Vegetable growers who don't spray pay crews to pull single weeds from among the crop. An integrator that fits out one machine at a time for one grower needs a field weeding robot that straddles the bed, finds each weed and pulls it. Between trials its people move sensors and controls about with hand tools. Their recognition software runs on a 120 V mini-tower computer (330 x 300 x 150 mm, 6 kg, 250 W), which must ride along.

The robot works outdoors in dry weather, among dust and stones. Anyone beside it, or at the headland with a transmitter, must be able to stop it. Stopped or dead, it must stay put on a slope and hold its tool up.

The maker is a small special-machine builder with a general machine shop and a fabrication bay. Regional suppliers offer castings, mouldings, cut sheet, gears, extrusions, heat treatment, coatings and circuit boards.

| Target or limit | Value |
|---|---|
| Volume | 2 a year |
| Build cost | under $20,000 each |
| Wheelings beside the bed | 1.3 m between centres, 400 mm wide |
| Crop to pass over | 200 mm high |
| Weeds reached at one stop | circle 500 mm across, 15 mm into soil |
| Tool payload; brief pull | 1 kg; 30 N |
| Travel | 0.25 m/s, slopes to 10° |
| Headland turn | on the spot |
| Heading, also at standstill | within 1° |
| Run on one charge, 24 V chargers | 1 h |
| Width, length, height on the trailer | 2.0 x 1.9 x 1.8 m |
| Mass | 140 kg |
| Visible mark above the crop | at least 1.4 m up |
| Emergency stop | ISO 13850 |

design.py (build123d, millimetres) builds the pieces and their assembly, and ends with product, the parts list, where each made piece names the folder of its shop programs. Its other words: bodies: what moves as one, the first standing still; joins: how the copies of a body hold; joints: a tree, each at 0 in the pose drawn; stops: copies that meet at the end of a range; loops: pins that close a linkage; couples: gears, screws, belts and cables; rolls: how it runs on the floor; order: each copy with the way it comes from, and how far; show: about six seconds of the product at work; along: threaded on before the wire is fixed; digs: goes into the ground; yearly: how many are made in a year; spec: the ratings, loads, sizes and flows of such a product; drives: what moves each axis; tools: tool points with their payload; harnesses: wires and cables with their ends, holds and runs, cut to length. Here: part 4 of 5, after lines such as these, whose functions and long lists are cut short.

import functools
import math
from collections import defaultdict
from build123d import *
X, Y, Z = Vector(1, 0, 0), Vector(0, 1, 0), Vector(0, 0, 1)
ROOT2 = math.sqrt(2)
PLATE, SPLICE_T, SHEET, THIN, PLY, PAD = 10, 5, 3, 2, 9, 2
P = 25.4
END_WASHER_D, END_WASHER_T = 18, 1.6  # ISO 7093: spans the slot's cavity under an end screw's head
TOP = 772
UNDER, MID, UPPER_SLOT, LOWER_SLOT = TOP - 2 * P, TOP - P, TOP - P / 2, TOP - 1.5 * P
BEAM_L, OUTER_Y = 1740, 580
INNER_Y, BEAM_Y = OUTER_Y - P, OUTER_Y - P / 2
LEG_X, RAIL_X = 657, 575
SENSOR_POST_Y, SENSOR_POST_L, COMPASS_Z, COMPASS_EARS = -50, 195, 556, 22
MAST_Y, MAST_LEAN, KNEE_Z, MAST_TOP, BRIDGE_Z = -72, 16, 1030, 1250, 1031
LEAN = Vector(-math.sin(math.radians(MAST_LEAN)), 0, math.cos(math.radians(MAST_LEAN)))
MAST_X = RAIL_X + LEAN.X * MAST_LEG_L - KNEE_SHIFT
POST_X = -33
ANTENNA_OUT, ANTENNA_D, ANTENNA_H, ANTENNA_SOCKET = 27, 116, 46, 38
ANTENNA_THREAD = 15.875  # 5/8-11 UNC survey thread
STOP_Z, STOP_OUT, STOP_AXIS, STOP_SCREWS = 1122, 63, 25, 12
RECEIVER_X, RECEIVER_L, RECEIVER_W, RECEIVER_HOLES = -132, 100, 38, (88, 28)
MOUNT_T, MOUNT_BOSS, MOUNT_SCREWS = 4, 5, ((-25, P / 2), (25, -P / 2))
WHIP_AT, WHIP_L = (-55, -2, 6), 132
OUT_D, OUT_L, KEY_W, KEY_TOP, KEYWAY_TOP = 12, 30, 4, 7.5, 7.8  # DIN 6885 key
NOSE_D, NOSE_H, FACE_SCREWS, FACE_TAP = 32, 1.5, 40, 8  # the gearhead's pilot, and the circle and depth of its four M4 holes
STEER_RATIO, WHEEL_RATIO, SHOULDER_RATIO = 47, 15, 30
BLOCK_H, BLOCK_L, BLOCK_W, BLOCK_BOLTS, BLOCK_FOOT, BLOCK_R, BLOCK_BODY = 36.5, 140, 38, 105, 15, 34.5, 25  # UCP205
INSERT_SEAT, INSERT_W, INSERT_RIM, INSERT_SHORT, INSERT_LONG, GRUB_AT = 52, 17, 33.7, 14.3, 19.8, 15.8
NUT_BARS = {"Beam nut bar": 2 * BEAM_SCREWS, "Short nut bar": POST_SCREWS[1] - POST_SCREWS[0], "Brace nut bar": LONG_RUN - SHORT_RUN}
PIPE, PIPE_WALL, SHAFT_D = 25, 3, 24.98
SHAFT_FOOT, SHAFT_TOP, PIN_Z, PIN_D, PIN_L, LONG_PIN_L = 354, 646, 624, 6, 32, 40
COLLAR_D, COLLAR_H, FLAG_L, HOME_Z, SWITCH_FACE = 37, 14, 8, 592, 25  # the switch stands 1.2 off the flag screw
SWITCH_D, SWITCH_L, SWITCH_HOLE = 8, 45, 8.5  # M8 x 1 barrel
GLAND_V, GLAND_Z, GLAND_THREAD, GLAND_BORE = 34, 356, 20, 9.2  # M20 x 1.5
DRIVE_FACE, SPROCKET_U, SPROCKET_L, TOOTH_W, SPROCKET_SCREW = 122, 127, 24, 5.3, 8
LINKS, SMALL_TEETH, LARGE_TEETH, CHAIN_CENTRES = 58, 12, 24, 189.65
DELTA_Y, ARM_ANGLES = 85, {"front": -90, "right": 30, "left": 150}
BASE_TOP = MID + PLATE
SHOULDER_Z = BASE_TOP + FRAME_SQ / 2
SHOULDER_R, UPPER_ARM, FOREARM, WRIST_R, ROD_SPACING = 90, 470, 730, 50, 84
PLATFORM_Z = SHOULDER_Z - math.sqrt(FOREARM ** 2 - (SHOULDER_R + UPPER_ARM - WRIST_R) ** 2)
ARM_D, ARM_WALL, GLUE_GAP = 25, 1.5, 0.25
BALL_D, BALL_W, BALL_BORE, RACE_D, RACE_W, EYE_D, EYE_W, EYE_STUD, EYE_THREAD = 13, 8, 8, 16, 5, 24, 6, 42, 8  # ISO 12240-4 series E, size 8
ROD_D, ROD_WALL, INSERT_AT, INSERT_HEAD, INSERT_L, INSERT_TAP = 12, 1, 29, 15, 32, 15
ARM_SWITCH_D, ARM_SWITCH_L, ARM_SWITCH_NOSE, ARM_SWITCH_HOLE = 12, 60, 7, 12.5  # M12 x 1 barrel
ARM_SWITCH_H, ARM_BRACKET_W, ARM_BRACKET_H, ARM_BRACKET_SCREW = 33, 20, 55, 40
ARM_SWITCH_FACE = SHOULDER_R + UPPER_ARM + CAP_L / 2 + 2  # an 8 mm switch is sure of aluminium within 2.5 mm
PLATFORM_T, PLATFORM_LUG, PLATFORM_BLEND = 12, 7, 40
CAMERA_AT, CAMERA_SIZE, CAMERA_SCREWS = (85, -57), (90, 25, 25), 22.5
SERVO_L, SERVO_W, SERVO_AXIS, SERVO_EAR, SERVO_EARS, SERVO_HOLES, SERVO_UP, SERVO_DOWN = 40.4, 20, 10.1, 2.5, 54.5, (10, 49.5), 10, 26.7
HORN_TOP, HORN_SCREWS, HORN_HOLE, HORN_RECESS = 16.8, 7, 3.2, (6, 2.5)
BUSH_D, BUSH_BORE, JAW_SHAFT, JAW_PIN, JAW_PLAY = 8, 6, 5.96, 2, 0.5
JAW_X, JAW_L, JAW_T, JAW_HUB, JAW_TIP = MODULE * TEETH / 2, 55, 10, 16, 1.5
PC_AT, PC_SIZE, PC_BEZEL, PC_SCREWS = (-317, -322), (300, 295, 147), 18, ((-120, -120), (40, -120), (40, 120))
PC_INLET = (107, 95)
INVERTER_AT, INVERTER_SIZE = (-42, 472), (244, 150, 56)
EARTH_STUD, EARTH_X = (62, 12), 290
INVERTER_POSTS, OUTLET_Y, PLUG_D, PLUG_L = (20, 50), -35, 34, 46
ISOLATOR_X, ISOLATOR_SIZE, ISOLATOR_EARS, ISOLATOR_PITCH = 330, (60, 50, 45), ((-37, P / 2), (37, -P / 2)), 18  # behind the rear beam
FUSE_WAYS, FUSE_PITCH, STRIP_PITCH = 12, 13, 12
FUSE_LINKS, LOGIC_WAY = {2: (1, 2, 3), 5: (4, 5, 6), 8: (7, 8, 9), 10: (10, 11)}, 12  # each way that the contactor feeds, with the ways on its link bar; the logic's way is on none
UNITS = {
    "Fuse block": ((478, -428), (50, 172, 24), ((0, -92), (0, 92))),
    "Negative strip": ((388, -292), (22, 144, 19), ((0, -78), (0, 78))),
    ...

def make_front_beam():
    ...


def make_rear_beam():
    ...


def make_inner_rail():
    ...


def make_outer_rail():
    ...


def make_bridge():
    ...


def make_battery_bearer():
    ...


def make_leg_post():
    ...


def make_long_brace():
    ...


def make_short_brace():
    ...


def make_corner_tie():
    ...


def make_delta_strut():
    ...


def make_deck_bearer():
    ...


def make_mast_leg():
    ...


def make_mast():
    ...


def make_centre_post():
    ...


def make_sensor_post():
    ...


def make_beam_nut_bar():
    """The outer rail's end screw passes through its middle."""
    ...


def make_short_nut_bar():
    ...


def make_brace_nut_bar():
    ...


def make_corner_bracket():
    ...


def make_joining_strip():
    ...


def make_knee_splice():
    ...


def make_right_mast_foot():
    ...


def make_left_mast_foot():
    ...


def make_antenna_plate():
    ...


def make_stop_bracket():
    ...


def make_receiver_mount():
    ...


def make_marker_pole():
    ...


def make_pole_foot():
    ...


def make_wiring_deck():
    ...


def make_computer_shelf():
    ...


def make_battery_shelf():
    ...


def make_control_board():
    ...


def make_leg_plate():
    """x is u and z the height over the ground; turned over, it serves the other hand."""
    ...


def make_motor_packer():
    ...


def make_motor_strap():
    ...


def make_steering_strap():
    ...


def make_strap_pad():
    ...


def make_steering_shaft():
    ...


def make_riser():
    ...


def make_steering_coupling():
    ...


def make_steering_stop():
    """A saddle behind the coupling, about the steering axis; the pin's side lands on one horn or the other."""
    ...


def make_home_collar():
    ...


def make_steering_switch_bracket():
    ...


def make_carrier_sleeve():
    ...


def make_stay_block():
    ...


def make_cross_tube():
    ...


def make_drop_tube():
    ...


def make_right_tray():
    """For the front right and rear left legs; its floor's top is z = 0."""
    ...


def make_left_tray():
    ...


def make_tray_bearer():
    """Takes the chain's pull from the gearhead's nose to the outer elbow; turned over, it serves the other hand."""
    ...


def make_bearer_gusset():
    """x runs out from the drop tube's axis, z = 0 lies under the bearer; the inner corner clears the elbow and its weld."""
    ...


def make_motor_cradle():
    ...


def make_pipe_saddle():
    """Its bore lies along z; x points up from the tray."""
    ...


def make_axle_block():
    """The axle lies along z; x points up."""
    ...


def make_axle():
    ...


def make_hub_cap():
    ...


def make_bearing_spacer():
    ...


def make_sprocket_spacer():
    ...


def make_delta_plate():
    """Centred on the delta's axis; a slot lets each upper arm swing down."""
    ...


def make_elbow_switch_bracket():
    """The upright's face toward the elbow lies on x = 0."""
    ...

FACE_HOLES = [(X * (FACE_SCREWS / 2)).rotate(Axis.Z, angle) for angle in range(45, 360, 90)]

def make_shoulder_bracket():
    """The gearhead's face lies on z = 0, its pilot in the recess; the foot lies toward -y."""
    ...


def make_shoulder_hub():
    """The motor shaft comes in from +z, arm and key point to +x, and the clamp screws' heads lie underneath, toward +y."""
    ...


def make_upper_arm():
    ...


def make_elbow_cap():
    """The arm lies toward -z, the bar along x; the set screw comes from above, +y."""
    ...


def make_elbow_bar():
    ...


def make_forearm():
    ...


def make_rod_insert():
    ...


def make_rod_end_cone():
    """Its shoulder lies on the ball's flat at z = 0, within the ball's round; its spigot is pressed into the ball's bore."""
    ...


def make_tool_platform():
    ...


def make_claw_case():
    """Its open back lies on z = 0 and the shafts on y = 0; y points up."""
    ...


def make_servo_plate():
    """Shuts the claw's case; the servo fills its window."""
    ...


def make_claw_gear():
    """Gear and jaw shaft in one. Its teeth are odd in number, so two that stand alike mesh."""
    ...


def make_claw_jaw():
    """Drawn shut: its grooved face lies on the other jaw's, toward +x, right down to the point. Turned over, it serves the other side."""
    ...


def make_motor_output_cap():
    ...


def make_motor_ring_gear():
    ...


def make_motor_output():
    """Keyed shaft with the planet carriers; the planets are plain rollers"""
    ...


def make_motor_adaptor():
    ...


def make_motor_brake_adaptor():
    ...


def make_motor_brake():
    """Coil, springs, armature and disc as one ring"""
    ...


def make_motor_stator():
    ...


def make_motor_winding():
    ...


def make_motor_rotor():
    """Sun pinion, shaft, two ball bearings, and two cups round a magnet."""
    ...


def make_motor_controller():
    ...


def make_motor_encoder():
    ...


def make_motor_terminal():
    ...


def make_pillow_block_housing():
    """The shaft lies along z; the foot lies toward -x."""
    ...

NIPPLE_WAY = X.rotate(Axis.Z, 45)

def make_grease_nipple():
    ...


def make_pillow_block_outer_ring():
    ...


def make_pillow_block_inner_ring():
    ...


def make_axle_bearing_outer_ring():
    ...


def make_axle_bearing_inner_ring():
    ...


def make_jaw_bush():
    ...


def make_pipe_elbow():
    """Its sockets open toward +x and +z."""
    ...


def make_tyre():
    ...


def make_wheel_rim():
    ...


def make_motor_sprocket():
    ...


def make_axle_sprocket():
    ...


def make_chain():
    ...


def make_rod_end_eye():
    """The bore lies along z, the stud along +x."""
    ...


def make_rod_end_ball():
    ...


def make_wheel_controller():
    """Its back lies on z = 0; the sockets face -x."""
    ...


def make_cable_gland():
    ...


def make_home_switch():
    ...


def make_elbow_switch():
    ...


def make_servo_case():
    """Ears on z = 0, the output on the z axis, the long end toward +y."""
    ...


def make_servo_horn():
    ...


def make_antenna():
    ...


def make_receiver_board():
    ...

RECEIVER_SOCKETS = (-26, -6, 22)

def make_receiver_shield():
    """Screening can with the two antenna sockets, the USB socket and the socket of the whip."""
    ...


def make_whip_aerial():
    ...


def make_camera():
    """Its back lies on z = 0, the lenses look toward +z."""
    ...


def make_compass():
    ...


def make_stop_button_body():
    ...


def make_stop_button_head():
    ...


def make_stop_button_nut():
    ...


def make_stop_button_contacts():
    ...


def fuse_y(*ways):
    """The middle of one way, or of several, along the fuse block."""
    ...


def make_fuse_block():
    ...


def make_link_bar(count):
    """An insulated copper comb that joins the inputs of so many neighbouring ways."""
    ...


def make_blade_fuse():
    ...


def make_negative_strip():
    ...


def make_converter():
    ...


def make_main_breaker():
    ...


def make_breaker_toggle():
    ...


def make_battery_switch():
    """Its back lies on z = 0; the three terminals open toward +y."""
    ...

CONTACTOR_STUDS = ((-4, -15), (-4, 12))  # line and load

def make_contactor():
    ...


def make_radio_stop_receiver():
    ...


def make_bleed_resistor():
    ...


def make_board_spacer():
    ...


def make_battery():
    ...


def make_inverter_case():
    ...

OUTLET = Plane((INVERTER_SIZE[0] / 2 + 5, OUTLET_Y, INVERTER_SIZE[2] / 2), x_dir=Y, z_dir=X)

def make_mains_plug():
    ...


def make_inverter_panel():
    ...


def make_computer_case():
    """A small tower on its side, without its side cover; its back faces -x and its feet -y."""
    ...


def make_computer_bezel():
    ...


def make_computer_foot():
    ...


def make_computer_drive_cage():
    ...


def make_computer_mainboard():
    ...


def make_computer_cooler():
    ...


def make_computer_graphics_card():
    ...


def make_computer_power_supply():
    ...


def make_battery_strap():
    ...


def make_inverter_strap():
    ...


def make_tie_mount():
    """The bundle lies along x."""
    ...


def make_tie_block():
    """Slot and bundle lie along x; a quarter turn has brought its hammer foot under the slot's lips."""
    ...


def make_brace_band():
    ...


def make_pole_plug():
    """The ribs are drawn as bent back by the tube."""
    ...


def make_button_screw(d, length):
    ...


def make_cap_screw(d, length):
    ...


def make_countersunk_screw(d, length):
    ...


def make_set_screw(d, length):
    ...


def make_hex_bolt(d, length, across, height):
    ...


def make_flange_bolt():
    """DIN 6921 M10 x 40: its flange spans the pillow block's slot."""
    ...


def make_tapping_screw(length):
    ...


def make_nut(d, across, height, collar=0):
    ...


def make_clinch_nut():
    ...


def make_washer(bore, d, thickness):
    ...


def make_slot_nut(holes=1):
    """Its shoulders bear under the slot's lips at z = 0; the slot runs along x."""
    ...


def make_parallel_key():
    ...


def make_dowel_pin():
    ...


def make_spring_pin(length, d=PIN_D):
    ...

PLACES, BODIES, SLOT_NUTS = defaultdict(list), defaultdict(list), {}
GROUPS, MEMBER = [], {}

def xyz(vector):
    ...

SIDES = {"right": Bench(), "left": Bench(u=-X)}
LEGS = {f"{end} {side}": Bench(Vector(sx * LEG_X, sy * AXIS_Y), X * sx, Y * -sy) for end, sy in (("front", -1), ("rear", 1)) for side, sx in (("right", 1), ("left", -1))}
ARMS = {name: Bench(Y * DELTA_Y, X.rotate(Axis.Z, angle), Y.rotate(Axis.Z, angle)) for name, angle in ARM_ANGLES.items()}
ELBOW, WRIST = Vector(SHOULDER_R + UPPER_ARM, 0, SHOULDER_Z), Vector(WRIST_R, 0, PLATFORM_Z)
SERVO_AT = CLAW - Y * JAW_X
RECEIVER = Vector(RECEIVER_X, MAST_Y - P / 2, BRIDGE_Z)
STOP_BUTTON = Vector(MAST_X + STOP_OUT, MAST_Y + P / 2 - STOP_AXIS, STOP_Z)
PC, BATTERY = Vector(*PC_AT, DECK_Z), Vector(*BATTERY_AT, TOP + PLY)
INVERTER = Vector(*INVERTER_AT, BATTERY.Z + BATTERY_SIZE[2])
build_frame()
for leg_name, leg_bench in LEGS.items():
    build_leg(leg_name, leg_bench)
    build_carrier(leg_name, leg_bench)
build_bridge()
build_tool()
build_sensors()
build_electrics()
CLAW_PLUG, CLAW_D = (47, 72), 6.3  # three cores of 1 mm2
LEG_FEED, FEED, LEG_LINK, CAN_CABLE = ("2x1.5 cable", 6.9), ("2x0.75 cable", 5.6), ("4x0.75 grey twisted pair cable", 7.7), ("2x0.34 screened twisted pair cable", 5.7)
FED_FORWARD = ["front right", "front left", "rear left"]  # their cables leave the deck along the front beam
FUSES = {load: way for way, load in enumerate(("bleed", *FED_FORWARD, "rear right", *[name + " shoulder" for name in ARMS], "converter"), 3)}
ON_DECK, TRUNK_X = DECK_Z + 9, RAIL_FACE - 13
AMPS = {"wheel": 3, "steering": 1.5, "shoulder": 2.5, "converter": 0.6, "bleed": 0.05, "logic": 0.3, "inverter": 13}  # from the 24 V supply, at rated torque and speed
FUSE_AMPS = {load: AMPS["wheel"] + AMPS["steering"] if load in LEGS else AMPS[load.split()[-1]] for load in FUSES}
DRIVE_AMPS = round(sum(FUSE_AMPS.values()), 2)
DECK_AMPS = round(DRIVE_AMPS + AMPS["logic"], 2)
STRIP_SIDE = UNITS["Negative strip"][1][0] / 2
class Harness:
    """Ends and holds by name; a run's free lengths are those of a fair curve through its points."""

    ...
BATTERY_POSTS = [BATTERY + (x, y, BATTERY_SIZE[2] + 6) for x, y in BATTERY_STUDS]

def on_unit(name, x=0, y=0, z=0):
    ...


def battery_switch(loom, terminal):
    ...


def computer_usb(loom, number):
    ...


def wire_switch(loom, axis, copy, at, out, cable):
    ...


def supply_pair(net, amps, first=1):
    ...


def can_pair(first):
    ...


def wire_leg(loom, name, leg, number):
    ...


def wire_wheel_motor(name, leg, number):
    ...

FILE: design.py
def wire_delta(loom, start, right_rail):
    low = BASE_TOP + 8
    loom.run(start, (538, 138, ON_DECK + 5), loom.on_deck("deck 1", 480, 155, X, 18.2), loom.on_deck("deck 2", 388, 84, X * 2 + Y, 18.2), cover="white sleeve")
    loom.hold("delta", (15, DELTA_Y - 5, low + 4), X * 4 - Y)
    for number, (name, arm) in enumerate(ARMS.items(), 1):
        tie = loom.mount(name + " lobe", "Delta plate-1", arm.point((25, 155 if name == "front" else 125, BASE_TOP)), Z, arm.v, 16.3 if name == "front" else 13.5)
        loom.run("delta", tie, cover="sleeve")
        way = ["deck 2"] if name == "front" else [tie, arm.point((36, 228, low + 24)), arm.point((72, 258, SHOULDER_Z + 10))]
        loom.run(*way, loom.motor(name + " shoulder", "Shoulder", number), cover="ties")
    loom.run("deck 2", (290, 60, ON_DECK + 4), "front lobe", cover="white sleeve")  # the delta's leads cross from the deck as one bundle
    tail, sensor_cable = Vector(ARM_SWITCH_FACE + ARM_SWITCH_L, 0, TOP + ARM_SWITCH_H), ("3x0.34 grey sensor cable", 4.7)
    loops = {"front": [(30, 14, -3), (34, 58, -14)], "right": [(26, 12, -6), (20, 36, -22), (0, 30, -36)], "left": [(36, 16, -3), (32, 62, -14)]}
    ways = {"front": [*[loom.mount(f"front switch {k}", MEMBER["front"], (x, -BEAM_Y, TOP), Z, X, 4.7) for k, x in enumerate((130, 235), 1)],
                      *[loom.on_deck(f"front switch {k}", 316, y, Y, 4.7) for k, y in enumerate((-450, -305, -160), 3)], "front shoulder"],
            "right": [right_rail],
            "left": [*[loom.mount(f"left switch {k}", MEMBER["left", "inner"], (-RAIL_X, y, TOP), Z, Y, 4.7) for k, y in enumerate((270, 145, 20), 1)], (-530, -70, TOP + 14),
                     *[loom.on_deck(f"left switch {k}", x, -147, X, 4.7) for k, x in enumerate((-455, -310), 4)], "left shoulder"]}
    for number, (name, arm) in enumerate(ARMS.items(), 1):
        switch = wire_switch(loom, name + " shoulder", f"Elbow switch-{number}", arm.point(tail), arm.u, sensor_cable)
        loom.run(switch, *[arm.point(tail + p) for p in loops[name]], *ways[name])

    arm, down = ARMS["front"], (WRIST - ELBOW).normalized()
    lift = CLAW_D / 2 + 0.5
    at, rod, under = arm.point, ELBOW - Y * (ROD_SPACING / 2 - ROD_D / 2 - lift), down.cross(Y)
    loom.run("front lobe", loom.end("claw", "Delta plate-1", "Mini-Fit 1x3", at((*CLAW_PLUG, low + 2)), arm.v, Z, mates="Claw lead.plug"))
    servo_cores = [["GND", "1", "1", "black", 2], ["VSERVO", "2", "2", "red", 2], ["PWM", "3", "3", "white", 0.01]]
    loom.cable("3x1 cable", CLAW_D, "J7", "claw", cores=servo_cores)

    loom = Harness("Claw lead")  # it flexes at every pull, and unplugs to be renewed
    loom.end("plug", "Delta plate-1", "Mini-Fit 1x3", at((*CLAW_PLUG, low + 2)), -arm.v, Z, mates="Main loom.claw")
    root = loom.mount("shoulder", "Delta plate-1", at((50, 16, BASE_TOP)), Z, arm.v, CLAW_D)
    upper = [loom.hold(f"upper arm {k}", at(Vector(r, 0, SHOULDER_Z) + side * (ARM_D / 2 + lift)), arm.u, tie="Upper arm-1") for k, (r, side) in enumerate(((200, Z), (345, (Z - Y) / ROOT2), (490, -Y)), 1)]
    lower = [loom.hold(f"forearm {k}", at(rod + down * s), arm.way(down), tie="Forearm-1") for k, s in enumerate(range(80, 510, 140), 1)]
    lug = ARMS["left"]
    platform = loom.mount("platform", "Tool platform-1", lug.point((38, 4, PLATFORM_Z + PLATFORM_T / 2)), Z, lug.u - lug.v, CLAW_D, "platform")
    splice = loom.splice("splice", lug.point((78, -8, PLATFORM_Z + 14)), lug.u, body="platform")
    servo = loom.end("servo", "Servo case-1", "lead", lug.point(SERVO_AT + (SERVO_DOWN, SERVO_AXIS, 0)), lug.u, lug.v)
    loom.run("plug", root, at((42, -28, low + 10)), at((34, -56, SHOULDER_Z + 28)), at((58, -42, SHOULDER_Z + 64)), at((102, -14, SHOULDER_Z + 62)), at((146, -2, SHOULDER_Z + 36)), *upper,
             at(ELBOW + (-4, -29, 27)), at(ELBOW + (28, -29, 0)), at(ELBOW + under * 28 - Y * 28), *lower,
             at(WRIST + (115, -8, 118)), at(WRIST + (55, 16, 64)), at(WRIST + (-15, 0, 26)), platform, splice)
    loom.run(splice, lug.point((98, -4, PLATFORM_Z - 5)), servo)
    loom.cable("3x1 robot cable", CLAW_D, "plug", splice, cores=servo_cores)
    for net, pin, _, colour, amps in servo_cores:  # the servo's own lead, cut short, soldered on and sleeved
        loom.wire(net, f"{splice}.{pin}", f"{servo}.{pin}", "AWG22 " + colour, amps)


def wire_drives():
    loom = Harness("Main loom")
    corners, beams = zip(*[wire_leg(loom, name, leg, number) for number, (name, leg) in enumerate(LEGS.items(), 1)])
    trunk = [loom.on_deck(name, TRUNK_X, y, Y, 22) for name, y in (("at fuses", -275), ("at converter", -140), ("at logic", -40), ("at board", 105))]
    right = [loom.on_rail(f"right rail {k}", "right", y, 16) for k, y in enumerate((295, 385), 1)]
    loom.run(corners[0], loom.on_deck("beside fuses", TRUNK_X + 3, -385, Y, 11.3), *trunk, *right, corners[2], cover="sleeve")
    front = [loom.mount(f"front beam {k}", MEMBER["front"], (x, -INNER_Y, UPPER_SLOT), Y, X, 15.5) for k, x in enumerate((205, 60, -85), 1)]
    shelves = [loom.on_deck(f"front shelf {k}", x, 12 - INNER_Y, X, 15.5) for k, x in enumerate((350, -220), 1)]
    loom.run(beams[0], shelves[0], *front, shelves[1], "front left branch", beams[1], cover="grey sleeve")
    left = [loom.on_deck(f"left shelf {k}", -TRUNK_X, y, Y, 13.2) for k, y in enumerate((-328, -165), 1)]
    left += [loom.on_rail(f"left rail {k}", "left", y, 13.2) for k, y in enumerate(range(-32, 400, 127), 1)]
    loom.run(corners[1], *left, corners[3], cover="grey sleeve")
    wire_delta(loom, "at board", right[-1])

    beam_top, minus = loom.mount("rear beam", MEMBER["rear"], (ISOLATOR_X + 70, BEAM_Y, TOP), Z, X, 10.5), BATTERY_POSTS[1]
    loom.run(beams[2], (445, INNER_Y - 5, TOP + 4), beam_top)
    loom.run(battery_switch(loom, "deck"), (ISOLATOR_X + 32, OUTER_Y + 10, TOP + 38), beam_top)
    loom.run(loom.end("minus", "Battery-1", "ring M6", minus, X, Z), minus + (56, -75, -85), (208, 452, TOP + 30),
             loom.mount("battery shelf", "Battery shelf-1", (216, 490, TOP + PLY), Z, X + Y * 2, 6.2), (300, 545, TOP + 14), beam_top)
    loom.run("at fuses", (545, -318, TOP + 12), (524, -340, TOP + 22), loom.end("breaker", "Main breaker-1", "ferrule", on_unit("Main breaker", 0, -40, 38), -Y))
    loom.run("at fuses", (528, -314, ON_DECK + 4), (450, -328, TOP + 10), (375, -378, TOP + 12), (340, -358, ON_DECK + 4),
             loom.end("strip", "Negative strip-1", "ferrule", on_unit("Negative strip", -STRIP_SIDE, -3.5 * STRIP_PITCH, 6), -X))
    loom.wire("DECK", "switch.1", "breaker.1", "10 mm2 red", DECK_AMPS)
    loom.wire("GND", "minus.1", "strip.1", "10 mm2 black", DECK_AMPS)

    loom.run(loom.end("converter", "Converter-1", "lead", on_unit("Converter", 26, 18, 6), X), (505, -176, ON_DECK - 2), (538, -168, ON_DECK + 4), "at converter")
    loom.run(loom.end("bleed", "Bleed resistor-1", "solder", on_unit("Bleed resistor", 17, 0, 6), X), (475, -80, ON_DECK - 5), (532, -72, ON_DECK), "at logic")
    loom.run(loom.socket("J1"), (530, -4, ON_DECK + 38), (548, -6, ON_DECK + 22), "at logic")
    loom.run(loom.socket("J2"), (528, 18, ON_DECK + 46), (546, -14, ON_DECK + 22), "at logic")
    loom.run(loom.socket("J7"), (522, 56, ON_DECK + 54), (542, 38, ON_DECK + 26), "at board")
    loom.run(loom.socket("J9"), (505, 60, ON_DECK + 48), (542, 56, ON_DECK + 26), "at board")
    loom.run(computer_usb(loom, 1), (-535, -385, ON_DECK + 18), corners[1])
    loom.cable("USB serial cable", 5, "computer", "J9", amps=0.05)  # TTL-232R, wire-ended, crimped in its own order: GND, CTS, VCC, TXD, RXD, RTS

    for load, way in FUSES.items():
        fuse = loom.fuse(way)
        if load in FED_FORWARD:
            loom.run(fuse, corners[0])
        else:
            loom.run(fuse, loom.spots[fuse][0] + (30, 24, 10), "at fuses")
        if load in ("converter", "bleed"):
            loom.wire(f"FUSE {way}", fuse + ".1", load + ".1", "1.5 mm2 red", FUSE_AMPS[load])
        else:
            loom.cable(*(LEG_FEED if load in LEGS else FEED), fuse, load, cores=supply_pair(f"FUSE {way}", FUSE_AMPS[load]))
    loom.run(fuse := loom.fuse(LOGIC_WAY), loom.spots[fuse][0] + (30, 24, 10), "at fuses")
    loom.cable(*FEED, fuse, "J1", cores=supply_pair("VIN", AMPS["logic"]))
    for first, chain in ((1, FED_FORWARD), (3, [*[name + " shoulder" for name in ARMS], "rear right"])):
        for start, axis in zip(["J2", *chain], chain):
            loom.cable(*CAN_CABLE, start, axis, cores=can_pair(first if start == "J2" else 5))


def wire_supply():
    plus, minus = BATTERY_POSTS
    posts = [INVERTER + (INVERTER_SIZE[0] / 2 + 6, y, INVERTER_SIZE[2] / 2) for y in INVERTER_POSTS]
    loom = Harness("Battery link")
    loom.run(loom.end("battery", "Battery-1", "ring M6", plus, X + Y, Z), plus + (60, 60, -8), (310, 585, 850), battery_switch(loom, "battery"))
    loom.wire("BATTERY", "battery.1", "switch.1", "10 mm2 red", DECK_AMPS + AMPS["inverter"])

    loom = Harness("Inverter lead, red")
    loom.run(battery_switch(loom, "inverter"), (280, 590, 885), (185, 510, 965), loom.end("inverter", "Inverter panel-1", "ferrule", posts[0], X))
    loom.wire("INVERTER", "switch.1", "inverter.1", "6 mm2 red", AMPS["inverter"])

    loom = Harness("Inverter lead, black")
    loom.run(loom.end("battery", "Battery-1", "ring M6", minus, -X, Z), loom.end("inverter", "Inverter panel-1", "ferrule", posts[1], X))
    loom.wire("GND", "battery.1", "inverter.1", "6 mm2 black", AMPS["inverter"])

    loom = Harness("Earth lead")
    loom.end("inverter", "Inverter panel-1", "ring M5", INVERTER + (INVERTER_SIZE[0] / 2 + 6, *EARTH_STUD), Y, X)
    loom.end("frame", "Button screw M5x8-1", "ring M5", (EARTH_X, BEAM_Y, TOP + 1), -X, Z)
    loom.run("inverter", (135, 578, 955), (212, 560, 915), (222, 566, 815), "frame")
    loom.wire("PE", "inverter.1", "frame.1", "2.5 mm2 green-yellow")

    line, load = [on_unit("Contactor", x, y, UNITS["Contactor"][1][2]) for x, y in CONTACTOR_STUDS]
    loom = Harness("Breaker link")
    loom.run(loom.end("breaker", "Main breaker-1", "ferrule", on_unit("Main breaker", 0, 40, 38), Y), loom.end("contactor", "Contactor-1", "ring M5", line, -Y, Z))
    loom.wire("MAIN", "breaker.1", "contactor.1", "6 mm2 red", DECK_AMPS)

    loom = Harness("Fuse feeds")
    inputs = {way: loom.end(f"way {way}", "Fuse block-1", "screw", on_unit("Fuse block", -25, fuse_y(way), 14), -X) for way in (*FUSE_LINKS, LOGIC_WAY)}
    loom.on_deck("deck 1", 462, -235, Y, 8.2)
    loom.on_deck("deck 2", 404, -390, X * 2 + Y, 4.8)
    loom.run(loom.end("line", "Contactor-1", "ring M5", line, -X, Z), (474, -170, ON_DECK + 16), "deck 1")
    loom.run(loom.end("load", "Contactor-1", "ring M5", load, -X, Z), (468, -150, ON_DECK + 18), "deck 1", (446, -330, ON_DECK + 26), "deck 2", loom.splice("splice", (358, -418, ON_DECK), Y))
    loom.run("deck 1", (460, -290, ON_DECK + 32), (430, -335, ON_DECK + 28), inputs[LOGIC_WAY])
    loom.wire("MAIN", "line.1", inputs[LOGIC_WAY] + ".1", "6 mm2 red", AMPS["logic"])
    loom.wire("DRIVES", "load.1", "splice.1", "6 mm2 red", DRIVE_AMPS)
    for fed, ways in FUSE_LINKS.items():
        loom.run("splice", (384, -450 + fuse_y(fed) / 5, ON_DECK + 3), inputs[fed])
        loom.wire("DRIVES", "splice.1", inputs[fed] + ".1", "6 mm2 red", sum(FUSE_AMPS[load] for load, way in FUSES.items() if way in ways))

    loom = Harness("Negative link")
    loom.run(loom.end("strip", "Negative strip-1", "ferrule", on_unit("Negative strip", STRIP_SIDE, -1.5 * STRIP_PITCH, 6), X), (446, -313, ON_DECK - 1),
             loom.end("bar", "Fuse block-1", "ferrule", on_unit("Fuse block", -16, UNITS["Fuse block"][1][1] / 2, 8), Y))
    loom.wire("GND", "strip.1", "bar.1", "10 mm2 black", DECK_AMPS)

    loom = Harness("Converter return")
    loom.run(loom.end("converter", "Converter-1", "lead", on_unit("Converter", 0, -28, 6), -Y),
             loom.end("supply", "Negative strip-1", "ferrule", on_unit("Negative strip", STRIP_SIDE, 3.5 * STRIP_PITCH, 6), X))
    loom.wire("GND", "supply.1", "converter.1", "1.5 mm2 black", AMPS["converter"])

    loom = Harness("Bleed resistor return")
    loom.run(loom.end("resistor", "Bleed resistor-1", "solder", on_unit("Bleed resistor", -17, 0, 6), -X), (350, -165, ON_DECK - 4),
             loom.end("supply", "Negative strip-1", "ferrule", on_unit("Negative strip", -STRIP_SIDE, 5.5 * STRIP_PITCH, 6), -X))
    loom.wire("GND", "supply.1", "resistor.1", "1.5 mm2 black", AMPS["bleed"])

    loom = Harness("Mains cord")
    loom.end("inverter", "Inverter panel-1", "C13", INVERTER + OUTLET.origin + X * PLUG_L, X, Y, drawn="Mains plug-1")  # an earthed NEMA 5-15 plug
    loom.end("computer", "Computer power supply-1", "C13", PC + (-PC_SIZE[0] / 2, *PC_INLET), -X, Y)
    behind = [loom.mount(f"beam {k}", MEMBER["rear"], (x, OUTER_Y, UPPER_SLOT), Y, X, 6.6) for k, x in enumerate(range(150, -280, -140), 1)]
    over = loom.mount("beam top", MEMBER["rear"], (-400, BEAM_Y, TOP), Z, X, 6.6)
    rail = [loom.on_rail(f"rail {k}", "left", y, 6.6, LOWER_SLOT) for k, y in enumerate(range(430, 0, -130), 1)]
    loom.run("inverter", (205, 470, 985), (235, 575, 850), *behind, (-335, OUTER_Y + 5, TOP + 5), over, (-505, 515, MID + 12), *rail, (-532, -70, TOP), (-548, -170, TOP + 66), "computer")
    loom.cable("3x0.75 mains cable", 6.6, "inverter", "computer", amps=2.1)


def wire_controls():
    def short_lead(name, ref, end, nets, through, cable=("4x0.25 cable", 4.7), amps=0.1):
        loom = Harness(name)
        loom.end("unit", *end)
        loom.run("unit", *through(loom), loom.socket(ref))
        loom.cable(*cable, ref, "unit", cores=[[net, str(pin), str(k), colour, amps] for k, (pin, net, colour) in enumerate(nets, 1)])

    high = ON_DECK + 30
    short_lead("Claw supply", "J6", ("Converter-1", "lead", on_unit("Converter", 12, 28, 6), Y), ((1, "VSERVO", "red"), (2, "GND", "black")), lambda _: [(442, -85, high - 4), (446, -32, high + 8)], FEED, 2)
    short_lead("Contactor coil", "J4", ("Contactor-1", "lead", on_unit("Contactor", -10, 28, 20), Y), ((1, "STOP", "red"), (2, "COIL", "black")), lambda _: [(484, -42, high + 2)], ("2x0.34 cable", 4.5))
    short_lead("Radio stop", "J5", ("Radio stop receiver-1", "lead", on_unit("Radio stop receiver", 13, 0, 14), X), ((1, "+24V", "red"), (2, "GND", "black"), (3, "+24V", "brown"), (4, "LOOP", "white")), lambda _: [(426, 26, high + 2)])
    foot, loom = Vector(RAIL_X, MAST_Y - P / 2 - 3, TOP), Harness("Stop buttons")  # in series: board, right button, left button, board
    right, left = [loom.end(side, f"Emergency stop contacts-{number}", "ferrule", bench.point(STOP_BUTTON + (-33, 0, -19)), -Z, X) for number, (side, bench) in enumerate(SIDES.items(), 1)]
    mast = loom.hold("mast", foot + LEAN * 140 + Y, LEAN, tie=MEMBER["right", "mast leg"])
    bridge = [loom.mount(f"bridge {k}", MEMBER["bridge"], (x, MAST_Y, BRIDGE_Z + P), Z, X, 3.6) for k, x in enumerate(range(420, -421, -140), 1)]
    loom.run(right, foot + LEAN * 225 + (14, -10, 0), mast, foot + (-32, 0, 70), (522, -15, high + 8), loom.socket("J3"), cover="sleeve")
    loom.run(mast, (521, -99, 966), (496, -103, 1020), (468, -96, 1058), (446, -83, 1066), *bridge, (-458, -84, 1064), (-498, -102, 1058), (-524, -98, 1070), left, cover="sleeve")
    for net, start, end, colour in (("LOOP", "J3.1", right + ".1", "red"), ("STOP LINK", right + ".2", left + ".1", "white"), ("STOP", left + ".2", "J3.3", "black")):
        loom.wire(net, start, end, "AWG22 " + colour, 0.1)
    short_lead("Compass", "J8", ("Compass-1", "mould", (LEG_X - 14, SENSOR_POST_Y - P / 2 - 7, COMPASS_Z), -X), ((1, "+5V", "red"), (2, "GND", "black"), (3, "TXD", "white"), (4, "RXD", "green")), lambda loom: [
        (LEG_X - 36, SENSOR_POST_Y - 12, COMPASS_Z + 25), loom.hold("post", (LEG_X - P / 2 - 2.8, SENSOR_POST_Y, COMPASS_Z + 90), Z, tie=MEMBER["sensor post"]), (615, -35, TOP - 10),
        loom.mount("rail", MEMBER["right", "inner"], (RAIL_X, 20, TOP), Z, Y, 4.7), (545, 62, high + 10)])


def wire_sensors():
    sockets = [RECEIVER + (x, -MOUNT_T - MOUNT_BOSS - 6, -RECEIVER_W / 2) for x in RECEIVER_SOCKETS]
    behind = MAST_Y + P / 2
    for number, (side, socket, stations) in enumerate((("right", sockets[1], range(420, -20, -145)), ("left", sockets[0], (-400, -260))), 1):
        loom, bench = Harness(side.capitalize() + " antenna lead"), SIDES[side]
        loom.end("antenna", f"Antenna-{number}", "BNC", (PLACES["Antenna"][number - 1] * Pos(ANTENNA_SOCKET, 0, 12)).position, -Z)  # TNC
        loom.end("receiver", "Receiver shield-1", "SMA", socket, -Z, keyed="labelled left and right")
        mast = loom.mount("mast", MEMBER[side, "mast"], bench.point((MAST_X, behind, KNEE_Z + 50)), Y, Z, 5)
        ties = [loom.mount(f"bridge {k}", MEMBER["bridge"], (x, behind, BRIDGE_Z - P / 2), Y, X, 5) for k, x in enumerate(stations, 1)]
        loom.run("antenna", bench.point((MAST_X + 25, behind + 16, STOP_Z + 25)), mast, *ties, socket + bench.way((32, 20, -52)), "receiver")
        loom.cable("coax RG58", 5, "antenna", "receiver", amps=0.05)

    for number, (name, z) in enumerate((("Camera", ON_DECK + 14), ("Receiver", ON_DECK + 38)), 2):
        loom = Harness(name + " USB lead")
        if name == "Camera":
            loom.end("unit", "Camera-1", "USB-C", (CAMERA_AT[0] - 28, CAMERA_AT[1] + CAMERA_SIZE[1] / 2, MID - CAMERA_SIZE[2] / 2), Y, X)
            way = [loom.mount("plate 1", "Delta plate-1", (0, DELTA_Y - 52, MID), -Z, X, 4.5), loom.mount("plate 2", "Delta plate-1", (-85, -15, MID), -Z, X + Y, 4.5), (-160, -92, MID), (-205, -140, ON_DECK + 6)]
        else:
            loom.end("unit", "Receiver shield-1", "micro USB", sockets[2], -Z, X)
            way = [loom.mount("post", MEMBER["post"], (POST_X - P / 2, MAST_Y, 880), -X, Z, 4.5), (-110, -125, z + 12)]
        case = [loom.mount(f"case {k}", "Computer case-1", (x, PC.Y + PC_SIZE[1] / 2, z), Y, X, 4.5) for k, x in enumerate((-290, -435), 1)]
        loom.run("unit", *way, *case, (-575 + 18 * number, -250, z - 4), computer_usb(loom, number))
        loom.cable("USB cable", 4.5, "computer", "unit", amps=0.6)


wire_drives()
for leg_number, (leg_name, leg_bench) in enumerate(LEGS.items(), 1):
    wire_wheel_motor(leg_name, leg_bench, leg_number)
wire_supply()
wire_controls()
wire_sensors()


def copies(name, piece):
    return [place * piece for place in PLACES[name]]


if __name__ == "__main__":
    assembly = Compound(children=[
        *copies("Front beam", make_front_beam()),  # Front beam
        *copies("Rear beam", make_rear_beam()),  # Rear beam
        *copies("Inner rail", make_inner_rail()),  # Inner rail
        *copies("Outer rail", make_outer_rail()),  # Outer rail
        *copies("Bridge", make_bridge()),  # Bridge
        *copies("Battery bearer", make_battery_bearer()),  # Battery bearer
        *copies("Leg post", make_leg_post()),  # Leg post
        *copies("Long brace", make_long_brace()),  # Long brace
        *copies("Short brace", make_short_brace()),  # Short brace
        *copies("Corner tie", make_corner_tie()),  # Corner tie
        *copies("Delta strut", make_delta_strut()),  # Delta strut
        *copies("Deck bearer", make_deck_bearer()),  # Deck bearer
        *copies("Mast leg", make_mast_leg()),  # Mast leg
        *copies("Mast", make_mast()),  # Mast
        *copies("Centre post", make_centre_post()),  # Centre post
        *copies("Sensor post", make_sensor_post()),  # Sensor post
        *copies("Corner bracket", make_corner_bracket()),  # Corner bracket
        *copies("Beam nut bar", make_beam_nut_bar()),  # Beam nut bar
        *copies("Short nut bar", make_short_nut_bar()),  # Short nut bar
        *copies("Brace nut bar", make_brace_nut_bar()),  # Brace nut bar
        *copies("Leg plate", make_leg_plate()),  # Leg plate
        *copies("Motor packer", make_motor_packer()),  # Motor packer
        *copies("Motor strap", make_motor_strap()),  # Motor strap
        *copies("Steering strap", make_steering_strap()),  # Steering strap
        *copies("Motor cradle", make_motor_cradle()),  # Motor cradle
        *copies("Delta plate", make_delta_plate()),  # Delta plate
        *copies("Stay block", make_stay_block()),  # Stay block
        *copies("Pipe saddle", make_pipe_saddle()),  # Pipe saddle
        *copies("Axle block", make_axle_block()),  # Axle block
        *copies("Shoulder hub", make_shoulder_hub()),  # Shoulder hub
        *copies("Shoulder bracket", make_shoulder_bracket()),  # Shoulder bracket
        *copies("Elbow cap", make_elbow_cap()),  # Elbow cap
        *copies("Elbow bar", make_elbow_bar()),  # Elbow bar
        *copies("Rod insert", make_rod_insert()),  # Rod insert
        *copies("Rod end cone", make_rod_end_cone()),  # Rod end cone
        *copies("Tool platform", make_tool_platform()),  # Tool platform
        *copies("Upper arm", make_upper_arm()),  # Upper arm
        *copies("Forearm", make_forearm()),  # Forearm
        *copies("Marker pole", make_marker_pole()),  # Marker pole
        *copies("Pole foot", make_pole_foot()),  # Pole foot
        *copies("Antenna plate", make_antenna_plate()),  # Antenna plate
        *copies("Stop bracket", make_stop_bracket()),  # Stop bracket
        *copies("Steering switch bracket", make_steering_switch_bracket()),  # Steering switch bracket
        *copies("Joining strip", make_joining_strip()),  # Joining strip
        *copies("Knee splice", make_knee_splice()),  # Knee splice
        *copies("Right mast foot", make_right_mast_foot()),  # Right mast foot
        *copies("Left mast foot", make_left_mast_foot()),  # Left mast foot
        *copies("Elbow switch bracket", make_elbow_switch_bracket()),  # Elbow switch bracket
        *copies("Strap pad", make_strap_pad()),  # Strap pad
        *copies("Steering shaft", make_steering_shaft()),  # Steering shaft
        *copies("Riser", make_riser()),  # Riser
        *copies("Cross tube", make_cross_tube()),  # Cross tube
        *copies("Drop tube", make_drop_tube()),  # Drop tube
        *copies("Tray bearer", make_tray_bearer()),  # Tray bearer
        *copies("Bearer gusset", make_bearer_gusset()),  # Bearer gusset
        *copies("Right tray", make_right_tray()),  # Right tray
        *copies("Left tray", make_left_tray()),  # Left tray
        *copies("Carrier sleeve", make_carrier_sleeve()),  # Carrier sleeve
        *copies("Home collar", make_home_collar()),  # Home collar

        *copies("Bearing spacer", make_bearing_spacer()),  # Bearing spacer
        *copies("Sprocket spacer", make_sprocket_spacer()),  # Sprocket spacer
        *copies("Steering coupling", make_steering_coupling()),  # Steering coupling
        *copies("Steering stop", make_steering_stop()),  # Steering stop
        *copies("Axle", make_axle()),  # Axle
        *copies("Hub cap", make_hub_cap()),  # Hub cap
        *copies("Claw case", make_claw_case()),  # Claw case
        *copies("Servo plate", make_servo_plate()),  # Servo plate
        *copies("Claw gear", make_claw_gear()),  # Claw gear
        *copies("Claw jaw", make_claw_jaw()),  # Claw jaw
        *copies("Receiver mount", make_receiver_mount()),  # Receiver mount
        *copies("Wiring deck", make_wiring_deck()),  # Wiring deck
        *copies("Battery shelf", make_battery_shelf()),  # Battery shelf
        *copies("Computer shelf", make_computer_shelf()),  # Computer shelf
        *copies("Control board", make_control_board()),  # Control board
        *copies("Steering motor stator", make_motor_stator()),  # Steering motor stator
        *copies("Steering motor winding", make_motor_winding()),  # Steering motor winding
        *copies("Steering motor rotor", make_motor_rotor()),  # Steering motor rotor
        *copies("Steering motor adaptor", make_motor_adaptor()),  # Steering motor adaptor
        *copies("Steering motor ring gear", make_motor_ring_gear()),  # Steering motor ring gear
        *copies("Steering motor output cap", make_motor_output_cap()),  # Steering motor output cap
        *copies("Steering motor output", make_motor_output()),  # Steering motor output
        *copies("Steering motor controller", make_motor_controller()),  # Steering motor controller
        *copies("Steering motor terminal", make_motor_terminal()),  # Steering motor terminal
        *copies("Wheel motor stator", make_motor_stator()),  # Wheel motor stator
        *copies("Wheel motor winding", make_motor_winding()),  # Wheel motor winding
        *copies("Wheel motor rotor", make_motor_rotor()),  # Wheel motor rotor
        *copies("Wheel motor adaptor", make_motor_brake_adaptor()),  # Wheel motor adaptor
        *copies("Wheel motor brake", make_motor_brake()),  # Wheel motor brake
        *copies("Wheel motor ring gear", make_motor_ring_gear()),  # Wheel motor ring gear
        *copies("Wheel motor output cap", make_motor_output_cap()),  # Wheel motor output cap
        *copies("Wheel motor output", make_motor_output()),  # Wheel motor output
        *copies("Wheel motor encoder", make_motor_encoder()),  # Wheel motor encoder
        *copies("Shoulder motor stator", make_motor_stator()),  # Shoulder motor stator
        *copies("Shoulder motor winding", make_motor_winding()),  # Shoulder motor winding
        *copies("Shoulder motor rotor", make_motor_rotor()),  # Shoulder motor rotor
        *copies("Shoulder motor adaptor", make_motor_brake_adaptor()),  # Shoulder motor adaptor
        *copies("Shoulder motor brake", make_motor_brake()),  # Shoulder motor brake
        *copies("Shoulder motor ring gear", make_motor_ring_gear()),  # Shoulder motor ring gear
        *copies("Shoulder motor output cap", make_motor_output_cap()),  # Shoulder motor output cap
        *copies("Shoulder motor output", make_motor_output()),  # Shoulder motor output
        *copies("Shoulder motor controller", make_motor_controller()),  # Shoulder motor controller
        *copies("Shoulder motor terminal", make_motor_terminal()),  # Shoulder motor terminal
        *copies("Pillow block housing", make_pillow_block_housing()),  # Pillow block housing
        *copies("Pillow block outer ring", make_pillow_block_outer_ring()),  # Pillow block outer ring
        *copies("Pillow block inner ring", make_pillow_block_inner_ring()),  # Pillow block inner ring
        *copies("Pillow block grease nipple", make_grease_nipple()),  # Pillow block grease nipple
        *copies("Axle bearing outer ring", make_axle_bearing_outer_ring()),  # Axle bearing outer ring
        *copies("Axle bearing inner ring", make_axle_bearing_inner_ring()),  # Axle bearing inner ring
        *copies("Pipe elbow", make_pipe_elbow()),  # Pipe elbow
        *copies("Tyre", make_tyre()),  # Tyre
        *copies("Wheel rim", make_wheel_rim()),  # Wheel rim
        *copies("Motor sprocket", make_motor_sprocket()),  # Motor sprocket
        *copies("Axle sprocket", make_axle_sprocket()),  # Axle sprocket
        *copies("Chain", make_chain()),  # Chain
        *copies("Rod end eye", make_rod_end_eye()),  # Rod end eye
        *copies("Rod end ball", make_rod_end_ball()),  # Rod end ball
        *copies("Wheel controller", make_wheel_controller()),  # Wheel controller
        *copies("Home switch", make_home_switch()),  # Home switch
        *copies("Elbow switch", make_elbow_switch()),  # Elbow switch
        *copies("Cable gland", make_cable_gland()),  # Cable gland
        *copies("Gland nut", make_nut(GLAND_THREAD, 26, 5)),  # Gland nut
        *copies("Servo case", make_servo_case()),  # Servo case
        *copies("Servo horn", make_servo_horn()),  # Servo horn
        *copies("Antenna", make_antenna()),  # Antenna
        *copies("Antenna bolt", make_hex_bolt(ANTENNA_THREAD, 22.2, 24, 10)),  # Antenna bolt
        *copies("Receiver board", make_receiver_board()),  # Receiver board
        *copies("Receiver shield", make_receiver_shield()),  # Receiver shield
        *copies("Whip aerial", make_whip_aerial()),  # Whip aerial
        *copies("Camera", make_camera()),  # Camera
        *copies("Compass", make_compass()),  # Compass
        *copies("Emergency stop body", make_stop_button_body()),  # Emergency stop body
        *copies("Emergency stop head", make_stop_button_head()),  # Emergency stop head
        *copies("Emergency stop nut", make_stop_button_nut()),  # Emergency stop nut
        *copies("Emergency stop contacts", make_stop_button_contacts()),  # Emergency stop contacts
        *copies("Fuse block", make_fuse_block()),  # Fuse block
        *copies("Blade fuse", make_blade_fuse()),  # Blade fuse
        *copies("Triple link bar", make_link_bar(3)),  # Triple link bar
        *copies("Double link bar", make_link_bar(2)),  # Double link bar
        *copies("Negative strip", make_negative_strip()),  # Negative strip
        *copies("Converter", make_converter()),  # Converter
        *copies("Main breaker", make_main_breaker()),  # Main breaker
        *copies("Breaker toggle", make_breaker_toggle()),  # Breaker toggle
        *copies("Contactor", make_contactor()),  # Contactor
        *copies("Radio stop receiver", make_radio_stop_receiver()),  # Radio stop receiver
        *copies("Bleed resistor", make_bleed_resistor()),  # Bleed resistor
        *copies("Board spacer", make_board_spacer()),  # Board spacer
        *copies("Battery", make_battery()),  # Battery
        *copies("Battery switch", make_battery_switch()),  # Battery switch
        *copies("Battery switch toggle", make_breaker_toggle()),  # Battery switch toggle
        *copies("Inverter case", make_inverter_case()),  # Inverter case
        *copies("Inverter panel", make_inverter_panel()),  # Inverter panel
        *copies("Mains plug", make_mains_plug()),  # Mains plug
        *copies("Computer case", make_computer_case()),  # Computer case
        *copies("Computer bezel", make_computer_bezel()),  # Computer bezel
        *copies("Computer foot", make_computer_foot()),  # Computer foot
        *copies("Computer drive cage", make_computer_drive_cage()),  # Computer drive cage
        *copies("Computer mainboard", make_computer_mainboard()),  # Computer mainboard
        *copies("Computer cooler", make_computer_cooler()),  # Computer cooler
        *copies("Computer graphics card", make_computer_graphics_card()),  # Computer graphics card
        *copies("Computer power supply", make_computer_power_supply()),  # Computer power supply
        *copies("Battery strap", make_battery_strap()),  # Battery strap
        *copies("Inverter strap", make_inverter_strap()),  # Inverter strap
        *copies("Tie mount", make_tie_mount()),  # Tie mount
        *copies("Tie block", make_tie_block()),  # Tie block
        *copies("Brace band", make_brace_band()),  # Brace band
        *copies("Pole plug", make_pole_plug()),  # Pole plug
        *copies("Slot nut", make_slot_nut()),  # Slot nut
        *copies("Double slot nut", make_slot_nut(2)),  # Double slot nut
        *copies("Triple slot nut", make_slot_nut(3)),  # Triple slot nut
        *copies("Parallel key", make_parallel_key()),  # Parallel key
        *copies("Long spring pin", make_spring_pin(LONG_PIN_L)),  # Long spring pin
        *copies("Earth washer", make_washer(5.3, 10, 1)),  # Earth washer
        *copies("Spring pin", make_spring_pin(PIN_L)),  # Spring pin
        *copies("Dowel pin", make_dowel_pin()),  # Dowel pin
        *copies("Jaw pin", make_spring_pin(JAW_HUB, JAW_PIN)),  # Jaw pin
        *copies("Jaw bush", make_jaw_bush()),  # Jaw bush
        *copies("Button screw M5x8", make_button_screw(5, 8)),  # Button screw M5x8
        *copies("Button screw M5x10, nylon patch", make_button_screw(5, 10)),  # Button screw M5x10, nylon patch
        *copies("Button screw M5x12, thread lock", make_button_screw(5, 12)),  # Button screw M5x12, thread lock
        *copies("Button screw M5x16", make_button_screw(5, 16)),  # Button screw M5x16
        *copies("Button screw M5x20, thread lock", make_button_screw(5, 20)),  # Button screw M5x20, thread lock
        *copies("Button screw M5x30", make_button_screw(5, 30)),  # Button screw M5x30
        *copies("Button screw M6x16", make_button_screw(6, 16)),  # Button screw M6x16
        *copies("Button screw M6x40", make_button_screw(6, 40)),  # Button screw M6x40
        *copies("Flag screw, thread lock", make_button_screw(6, FLAG_L)),  # Flag screw, thread lock
        *copies("Cap screw M3x10, thread lock", make_cap_screw(3, 10)),  # Cap screw M3x10, thread lock
        *copies("Cap screw M3x16", make_cap_screw(3, 16)),  # Cap screw M3x16
        *copies("Cap screw M3x16, thread lock", make_cap_screw(3, 16)),  # Cap screw M3x16, thread lock
        *copies("Cap screw M4x8, nylon patch", make_cap_screw(4, 8)),  # Cap screw M4x8, nylon patch
        *copies("Cap screw M4x12, thread lock", make_cap_screw(4, 12)),  # Cap screw M4x12, thread lock
        *copies("Cap screw M4x40, thread lock", make_cap_screw(4, 40)),  # Cap screw M4x40, thread lock
        *copies("Cap screw M5x12", make_cap_screw(5, 12)),  # Cap screw M5x12
        *copies("Cap screw M5x16, nylon patch", make_cap_screw(5, 16)),  # Cap screw M5x16, nylon patch
        *copies("Cap screw M5x20, thread lock", make_cap_screw(5, 20)),  # Cap screw M5x20, thread lock
        *copies("Cap screw M5x25, thread lock", make_cap_screw(5, 25)),  # Cap screw M5x25, thread lock
        *copies("Cap screw M5x30, thread lock", make_cap_screw(5, 30)),  # Cap screw M5x30, thread lock
        *copies("Cap screw M6x25", make_cap_screw(6, 25)),  # Cap screw M6x25
        *copies("Cap screw M6x50, thread lock", make_cap_screw(6, 50)),  # Cap screw M6x50, thread lock
        *copies("Countersunk screw M6x20, thread lock", make_countersunk_screw(6, 20)),  # Countersunk screw M6x20, thread lock
        *copies("Set screw M3x5, thread lock", make_set_screw(3, 5)),  # Set screw M3x5, thread lock
        *copies("Set screw M6x6, thread lock", make_set_screw(6, 6)),  # Set screw M6x6, thread lock
        *copies("Set screw M6x16, thread lock", make_set_screw(6, 16)),  # Set screw M6x16, thread lock
        *copies("Tapping screw 3.5x9.5", make_tapping_screw(9.5)),  # Tapping screw 3.5x9.5
        *copies("Tapping screw 3.5x16", make_tapping_screw(16)),  # Tapping screw 3.5x16
        *copies("Flange bolt M10x40", make_flange_bolt()),  # Flange bolt M10x40
        *copies("Clinch nut M5", make_clinch_nut()),  # Clinch nut M5
        *copies("Lock nut M10", make_nut(10, 16, 8.4, 3)),  # Lock nut M10
        *copies("Lock nut M12", make_nut(12, 18, 10.8, 3.6)),  # Lock nut M12
        *copies("Jam nut M8", make_nut(EYE_THREAD, 13, 4)),  # Jam nut M8
        *copies("Switch nut", make_nut(8, 13, 4)),  # Switch nut
        *copies("Elbow switch nut", make_nut(ARM_SWITCH_D, 17, 4)),  # Elbow switch nut
        *copies("Large washer M6", make_washer(6.4, END_WASHER_D, END_WASHER_T)),  # Large washer M6
        *copies("Washer M12", make_washer(13, 24, 2.5)),  # Washer M12
    ])


def made(material, finish, *names):
    return {name: {"folder": name.lower().replace(" ", "_"), "material": material, "finish": finish} for name in names}


def bought(name, material, finish, grams, *threads):
    return {"bought": name, "material": material, "finish": finish, "grams": grams, **({"threads": list(threads)} if threads else {})}


def thread(d, pitch, start, end, male=False):
    return {"male": male, "d": d, "pitch": pitch, "from": list(start), "to": list(end)}


def gearmotor_pieces(kind, ratio, rear, brake=False):
    name = f"NEMA 23 stepper motor 1.5 N m 2.8 A with {rear}, {'spring-applied brake 0.5 N m 24 V, ' * brake}planetary gearbox {ratio}:1"
    face_taps = [thread(4, 0.7, xyz(p), xyz(p - Z * FACE_TAP)) for p in FACE_HOLES]
    parts = {
        "stator": ("electrical steel", "black paint", 420), "winding": ("copper", "copper", 150), "rotor": ("steel", "bright steel", 290), "adaptor": ("aluminium", "aluminium", 150 if brake else 190),
        "ring gear": ("steel", "blackened steel", 270), "output cap": ("aluminium", "aluminium", 90, *face_taps), "output": ("steel", "bright steel", 260),
        **({"brake": ("steel", "zinc steel", 190)} if brake else {}),
        **({"encoder": ("aluminium", "black paint", 110)} if rear == "encoder" else {"controller": ("aluminium", "black paint", 130), "terminal": ("PA6", "#3c9a5f plastic", 5)}),
    }
    return {f"{kind} motor {part}": bought(name, *data) for part, data in parts.items()}


PILLOW_BLOCK = "pillow block bearing unit 205, slim blue housing, shaft 25"
AXLE_BEARING = "flanged ball bearing F6002-2RS 15 x 32 x 9"
WHEEL = "pneumatic wheel 4.10/3.50-4 with tube and one-piece dished rim, lug tread, 250 x 86, keyed bore 16, 135 kg"
ROD_END = "rod end SA8C, ISO 12240-4 series E, male M8, bore 8, PTFE-lined"
SERVO = "hobby servo standard 65 g, digital, 270 deg, 3.2 N m, with potentiometer and disc horn"
GNSS_RECEIVER = "dual-antenna RTK GNSS receiver with correction radio, USB, 5 V"
EMERGENCY_STOP = "emergency stop mushroom button for a 22 mm hole, latching, with NC contact block"
FUSE_BLOCK = "blade fuse block, 12 separate ways with 6 mm2 inputs and plus and minus terminals, 32 V, with 5 A and 7.5 A fuses, link bars on ways 1-3, 4-6, 7-9 and 10-11 only, way 12 isolated, and a negative bar for 10 mm2"
MAIN_BREAKER = "DC circuit breaker and main switch 60 V 30 A"
BATTERY_SWITCH = "DC circuit breaker and battery switch 60 V 30 A, two ways from one input, common toggle"
SINE_INVERTER = "sine inverter 24 V to 120 V 600 W, fused, with GFCI outlet"
COMPUTER = "mini-tower computer with graphics card, 120 V 250 W"

PIECES = {
    **made("aluminium 6063-T6", "anodised aluminium", "Front beam", "Rear beam", "Inner rail", "Outer rail", "Bridge", "Battery bearer", "Leg post", "Long brace", "Short brace", "Corner tie", "Delta strut", "Deck bearer", "Mast leg", "Mast", "Centre post", "Sensor post", "Corner bracket"),
    **made("aluminium 6061-T6", "aluminium", "Leg plate", "Motor packer", "Motor strap", "Steering strap", "Motor cradle", "Delta plate", "Stay block", "Pipe saddle", "Axle block", "Shoulder hub", "Shoulder bracket", "Elbow cap", "Elbow bar", "Tool platform", "Claw case", "Servo plate"),
    **made("aluminium 6061-T6", "black paint", "Upper arm", "Forearm", "Rod insert", "Pole foot"),
    **made("aluminium 6061-T6", "#ff6a00 paint", "Marker pole"),
    **made("aluminium 5052-H32", "aluminium", "Antenna plate", "Stop bracket", "Steering switch bracket", "Elbow switch bracket"),
    **made("structural steel S355", "zinc steel", "Joining strip", "Knee splice", "Right mast foot", "Left mast foot", "Steering stop"),
    **made("rubber EPDM", "black rubber", "Strap pad"),
    **made("structural steel S355", "blackened steel", "Steering shaft", "Riser", "Cross tube", "Drop tube", "Tray bearer", "Bearer gusset", "Hub cap"),
    **made("mild steel S235", "zinc steel", "Right tray", "Left tray", "Carrier sleeve", "Home collar", "Bearing spacer", "Sprocket spacer"),
    **made("steel C45", "zinc steel", "Steering coupling", "Axle"),
    **made("stainless steel 420", "stainless steel", "Claw jaw"),
    **made("stainless steel 303", "stainless steel", "Rod end cone"),
    **made("case-hardening steel 16MnCr5", "blackened steel", "Claw gear"),
    **made("PETG", "white plastic", "Receiver mount"),
    **made("plywood", "white paint", "Wiring deck", "Battery shelf"),
    **made("plywood", "maple", "Computer shelf"),
    **made("FR4", "black plastic", "Control board"),
    **made("steel C45", "zinc steel", *NUT_BARS),
    **gearmotor_pieces("Steering", STEER_RATIO, "encoder and CANopen controller"),
    **gearmotor_pieces("Wheel", WHEEL_RATIO, "encoder", brake=True),
    **gearmotor_pieces("Shoulder", SHOULDER_RATIO, "encoder and CANopen controller", brake=True),
    "Pillow block housing": bought(PILLOW_BLOCK, "cast iron", "#24507a paint", 605, thread(6, 1, xyz(NIPPLE_WAY * BLOCK_R), xyz(NIPPLE_WAY * (BLOCK_R - 5)))),
    "Pillow block outer ring": bought(PILLOW_BLOCK, "bearing steel 100Cr6", "blackened steel", 105),
    "Pillow block inner ring": bought(PILLOW_BLOCK, "bearing steel 100Cr6", "bright steel", 86, thread(6, 1, (INSERT_RIM / 2, 0, GRUB_AT), (PIPE / 2, 0, GRUB_AT))),
    "Pillow block grease nipple": bought(PILLOW_BLOCK, "brass", "brass", 4, thread(6, 1, (0, 0, 0), (0, 0, -5), True)),
    "Axle bearing outer ring": bought(AXLE_BEARING, "bearing steel 100Cr6", "bright steel", 24),
    "Axle bearing inner ring": bought(AXLE_BEARING, "bearing steel 100Cr6", "bright steel", 10),
    "Pipe elbow": bought("socket-weld elbow 90 degrees for 25 mm tube", "mild steel S235", "blackened steel", 160),
    "Tyre": bought(WHEEL, "rubber NR", "black rubber", 1050),
    "Wheel rim": bought(WHEEL, "steel", "#ddd8bc paint", 750),
    "Motor sprocket": bought("sprocket 06B-1, 12 teeth, bore 12, keyway 4", "steel C45", "blackened steel", 85, thread(3, 0.5, (12.5, 0, SPROCKET_SCREW), (KEYWAY_TOP, 0, SPROCKET_SCREW))),
    "Axle sprocket": bought("sprocket 06B-1, 24 teeth, bore 15, keyway 5", "steel C45", "blackened steel", 310),
    "Chain": bought(f"roller chain 06B-1, simplex, {LINKS} pitches", "steel", "grey steel", 226),
    "Rod end eye": bought(ROD_END, "steel", "zinc steel", 25, thread(EYE_THREAD, 1.25, (EYE_STUD, 0, 0), (EYE_STUD - 21, 0, 0), True)),
    "Rod end ball": bought(ROD_END, "bearing steel", "chrome", 4),
    "Wheel controller": bought("closed-loop stepper motor controller with brake output, CANopen, 12 to 48 V, 6 A", "aluminium", "#1f66b8 paint", 330),
    "Home switch": bought("inductive proximity switch M8, 3 mm, PNP, 24 V", "brass", "chrome", 20, thread(SWITCH_D, 1, (0, 0, 0), (0, 0, SWITCH_L - 8), True)),
    "Elbow switch": bought("inductive proximity switch M12, 8 mm non-flush, PNP, 24 V", "brass", "chrome", 30, thread(ARM_SWITCH_D, 1, (0, 0, ARM_SWITCH_NOSE), (0, 0, ARM_SWITCH_L - 2), True)),
    "Cable gland": bought("cable gland M20 x 1.5 for 7 to 13 mm", "PA6", "light grey plastic", 9, thread(GLAND_THREAD, 1.5, (0, 0, 0), (0, 0, -9), True)),
    "Gland nut": bought("gland lock nut M20 x 1.5", "PA6", "light grey plastic", 2, thread(GLAND_THREAD, 1.5, (0, 0, 0), (0, 0, 5))),
    "Servo case": bought(SERVO, "PA6-GF30", "black plastic", 64),
    "Servo horn": bought(SERVO, "aluminium", "aluminium", 5, *[thread(3, 0.5, (0, s * HORN_SCREWS, HORN_TOP), (0, s * HORN_SCREWS, HORN_TOP - 3)) for s in (-1, 1)]),
    "Antenna": bought("GNSS survey antenna L1/L2, 5/8-11 mount", "ASA", "white plastic", 280, thread(ANTENNA_THREAD, 2.309, (0, 0, 0), (0, 0, 20))),
    "Antenna bolt": bought("hexagon bolt 5/8-11 UNC x 7/8", "steel", "zinc steel", 62, thread(ANTENNA_THREAD, 2.309, (0, 0, 0), (0, 0, -22.2), True)),
    "Receiver board": bought(GNSS_RECEIVER, "FR4", "#1d4a3a paint", 20),
    "Receiver shield": bought(GNSS_RECEIVER, "nickel silver", "bright steel", 22, thread(6.35, 0.706, WHIP_AT, xyz(Vector(WHIP_AT) + Y * 6), True)),
    "Whip aerial": bought("whip aerial 915 MHz, SMA", "ABS", "black plastic", 14, thread(6.35, 0.706, (0, 0, 0), (0, 0, 7))),
    "Camera": bought("colour and depth camera, USB, 5 V 3 W", "aluminium", "grey paint", 75, *[thread(3, 0.5, (s * CAMERA_SCREWS, 0, 0), (s * CAMERA_SCREWS, 0, 8)) for s in (-1, 1)]),
    "Compass": bought("compass and inertial sensor, serial, 5 V", "ASA", "#17804a plastic", 18),
    "Emergency stop body": bought(EMERGENCY_STOP, "PA6", "grey plastic", 14, thread(22, 1.5, (0, 0, -13), (0, 0, -0.5), True)),
    "Emergency stop head": bought(EMERGENCY_STOP, "PA6", "red plastic", 9),
    "Emergency stop nut": bought(EMERGENCY_STOP, "PA6", "grey plastic", 4, thread(22, 1.5, (0, 0, 0), (0, 0, 6))),
    "Emergency stop contacts": bought(EMERGENCY_STOP, "PA6", "white plastic", 17),
    "Fuse block": bought(FUSE_BLOCK, "PA6", "black plastic", 190),
    "Blade fuse": bought(FUSE_BLOCK, "PA6", "#e8dc9c plastic", 2),
    "Triple link bar": bought(FUSE_BLOCK, "copper", "black plastic", 5),
    "Double link bar": bought(FUSE_BLOCK, "copper", "black plastic", 3),
    "Negative strip": bought("terminal strip, 12 poles bridged, 10 mm2, 57 A", "PA6", "white plastic", 95),
    "Converter": bought("DC-DC converter 24 V to 6 V 5 A, potted", "aluminium", "aluminium", 110),
    "Main breaker": bought(MAIN_BREAKER, "PA6", "white plastic", 120),
    "Breaker toggle": bought(MAIN_BREAKER, "PA6", "black plastic", 2),
    "Contactor": bought("DC contactor 60 A, coil 24 V 2 W", "PA6", "black plastic", 110),
    "Radio stop receiver": bought("radio stop receiver 24 V, 1 NO safety relay contact, held shut by its transmitter's live signal", "ASA", "white plastic", 25),
    "Bleed resistor": bought("aluminium-clad resistor 470 ohm 10 W", "aluminium", "#c8a45c paint", 14),
    "Board spacer": bought("nylon spacer sleeve 3.6 x 7 x 6", "PA6", "white plastic", 0.2),
    "Battery": bought("LiFePO4 battery 24 V 50 Ah with protection board, thermistor and 40 A fuse", "ABS", "black plastic", 13500),
    "Battery switch": bought(BATTERY_SWITCH, "PA6", "black plastic", 190),
    "Battery switch toggle": bought(BATTERY_SWITCH, "PA6", "red plastic", 2),
    "Mains plug": bought("rewirable mains plug NEMA 5-15P, 125 V 15 A, with cord clamp", "PA6", "yellow plastic", 55),
    "Inverter case": bought(SINE_INVERTER, "aluminium", "#1e9be0 paint", 2200),
    "Inverter panel": bought(SINE_INVERTER, "ABS", "black plastic", 100),
    "Computer case": bought(COMPUTER, "steel", "black paint", 2200),
    "Computer bezel": bought(COMPUTER, "ABS", "black plastic", 250),
    "Computer foot": bought(COMPUTER, "PP", "grey plastic", 2),
    "Computer drive cage": bought(COMPUTER, "steel", "zinc steel", 800),
    "Computer mainboard": bought(COMPUTER, "FR4", "#20302a paint", 500),
    "Computer cooler": bought(COMPUTER, "aluminium", "aluminium", 350),
    "Computer graphics card": bought(COMPUTER, "ABS", "dark grey plastic", 600),
    "Computer power supply": bought(COMPUTER, "steel", "black paint", 1300),
    "Battery strap": bought("hook-and-loop webbing strap 38 x 1000", "fabric", "#2b2724 fabric", 45),
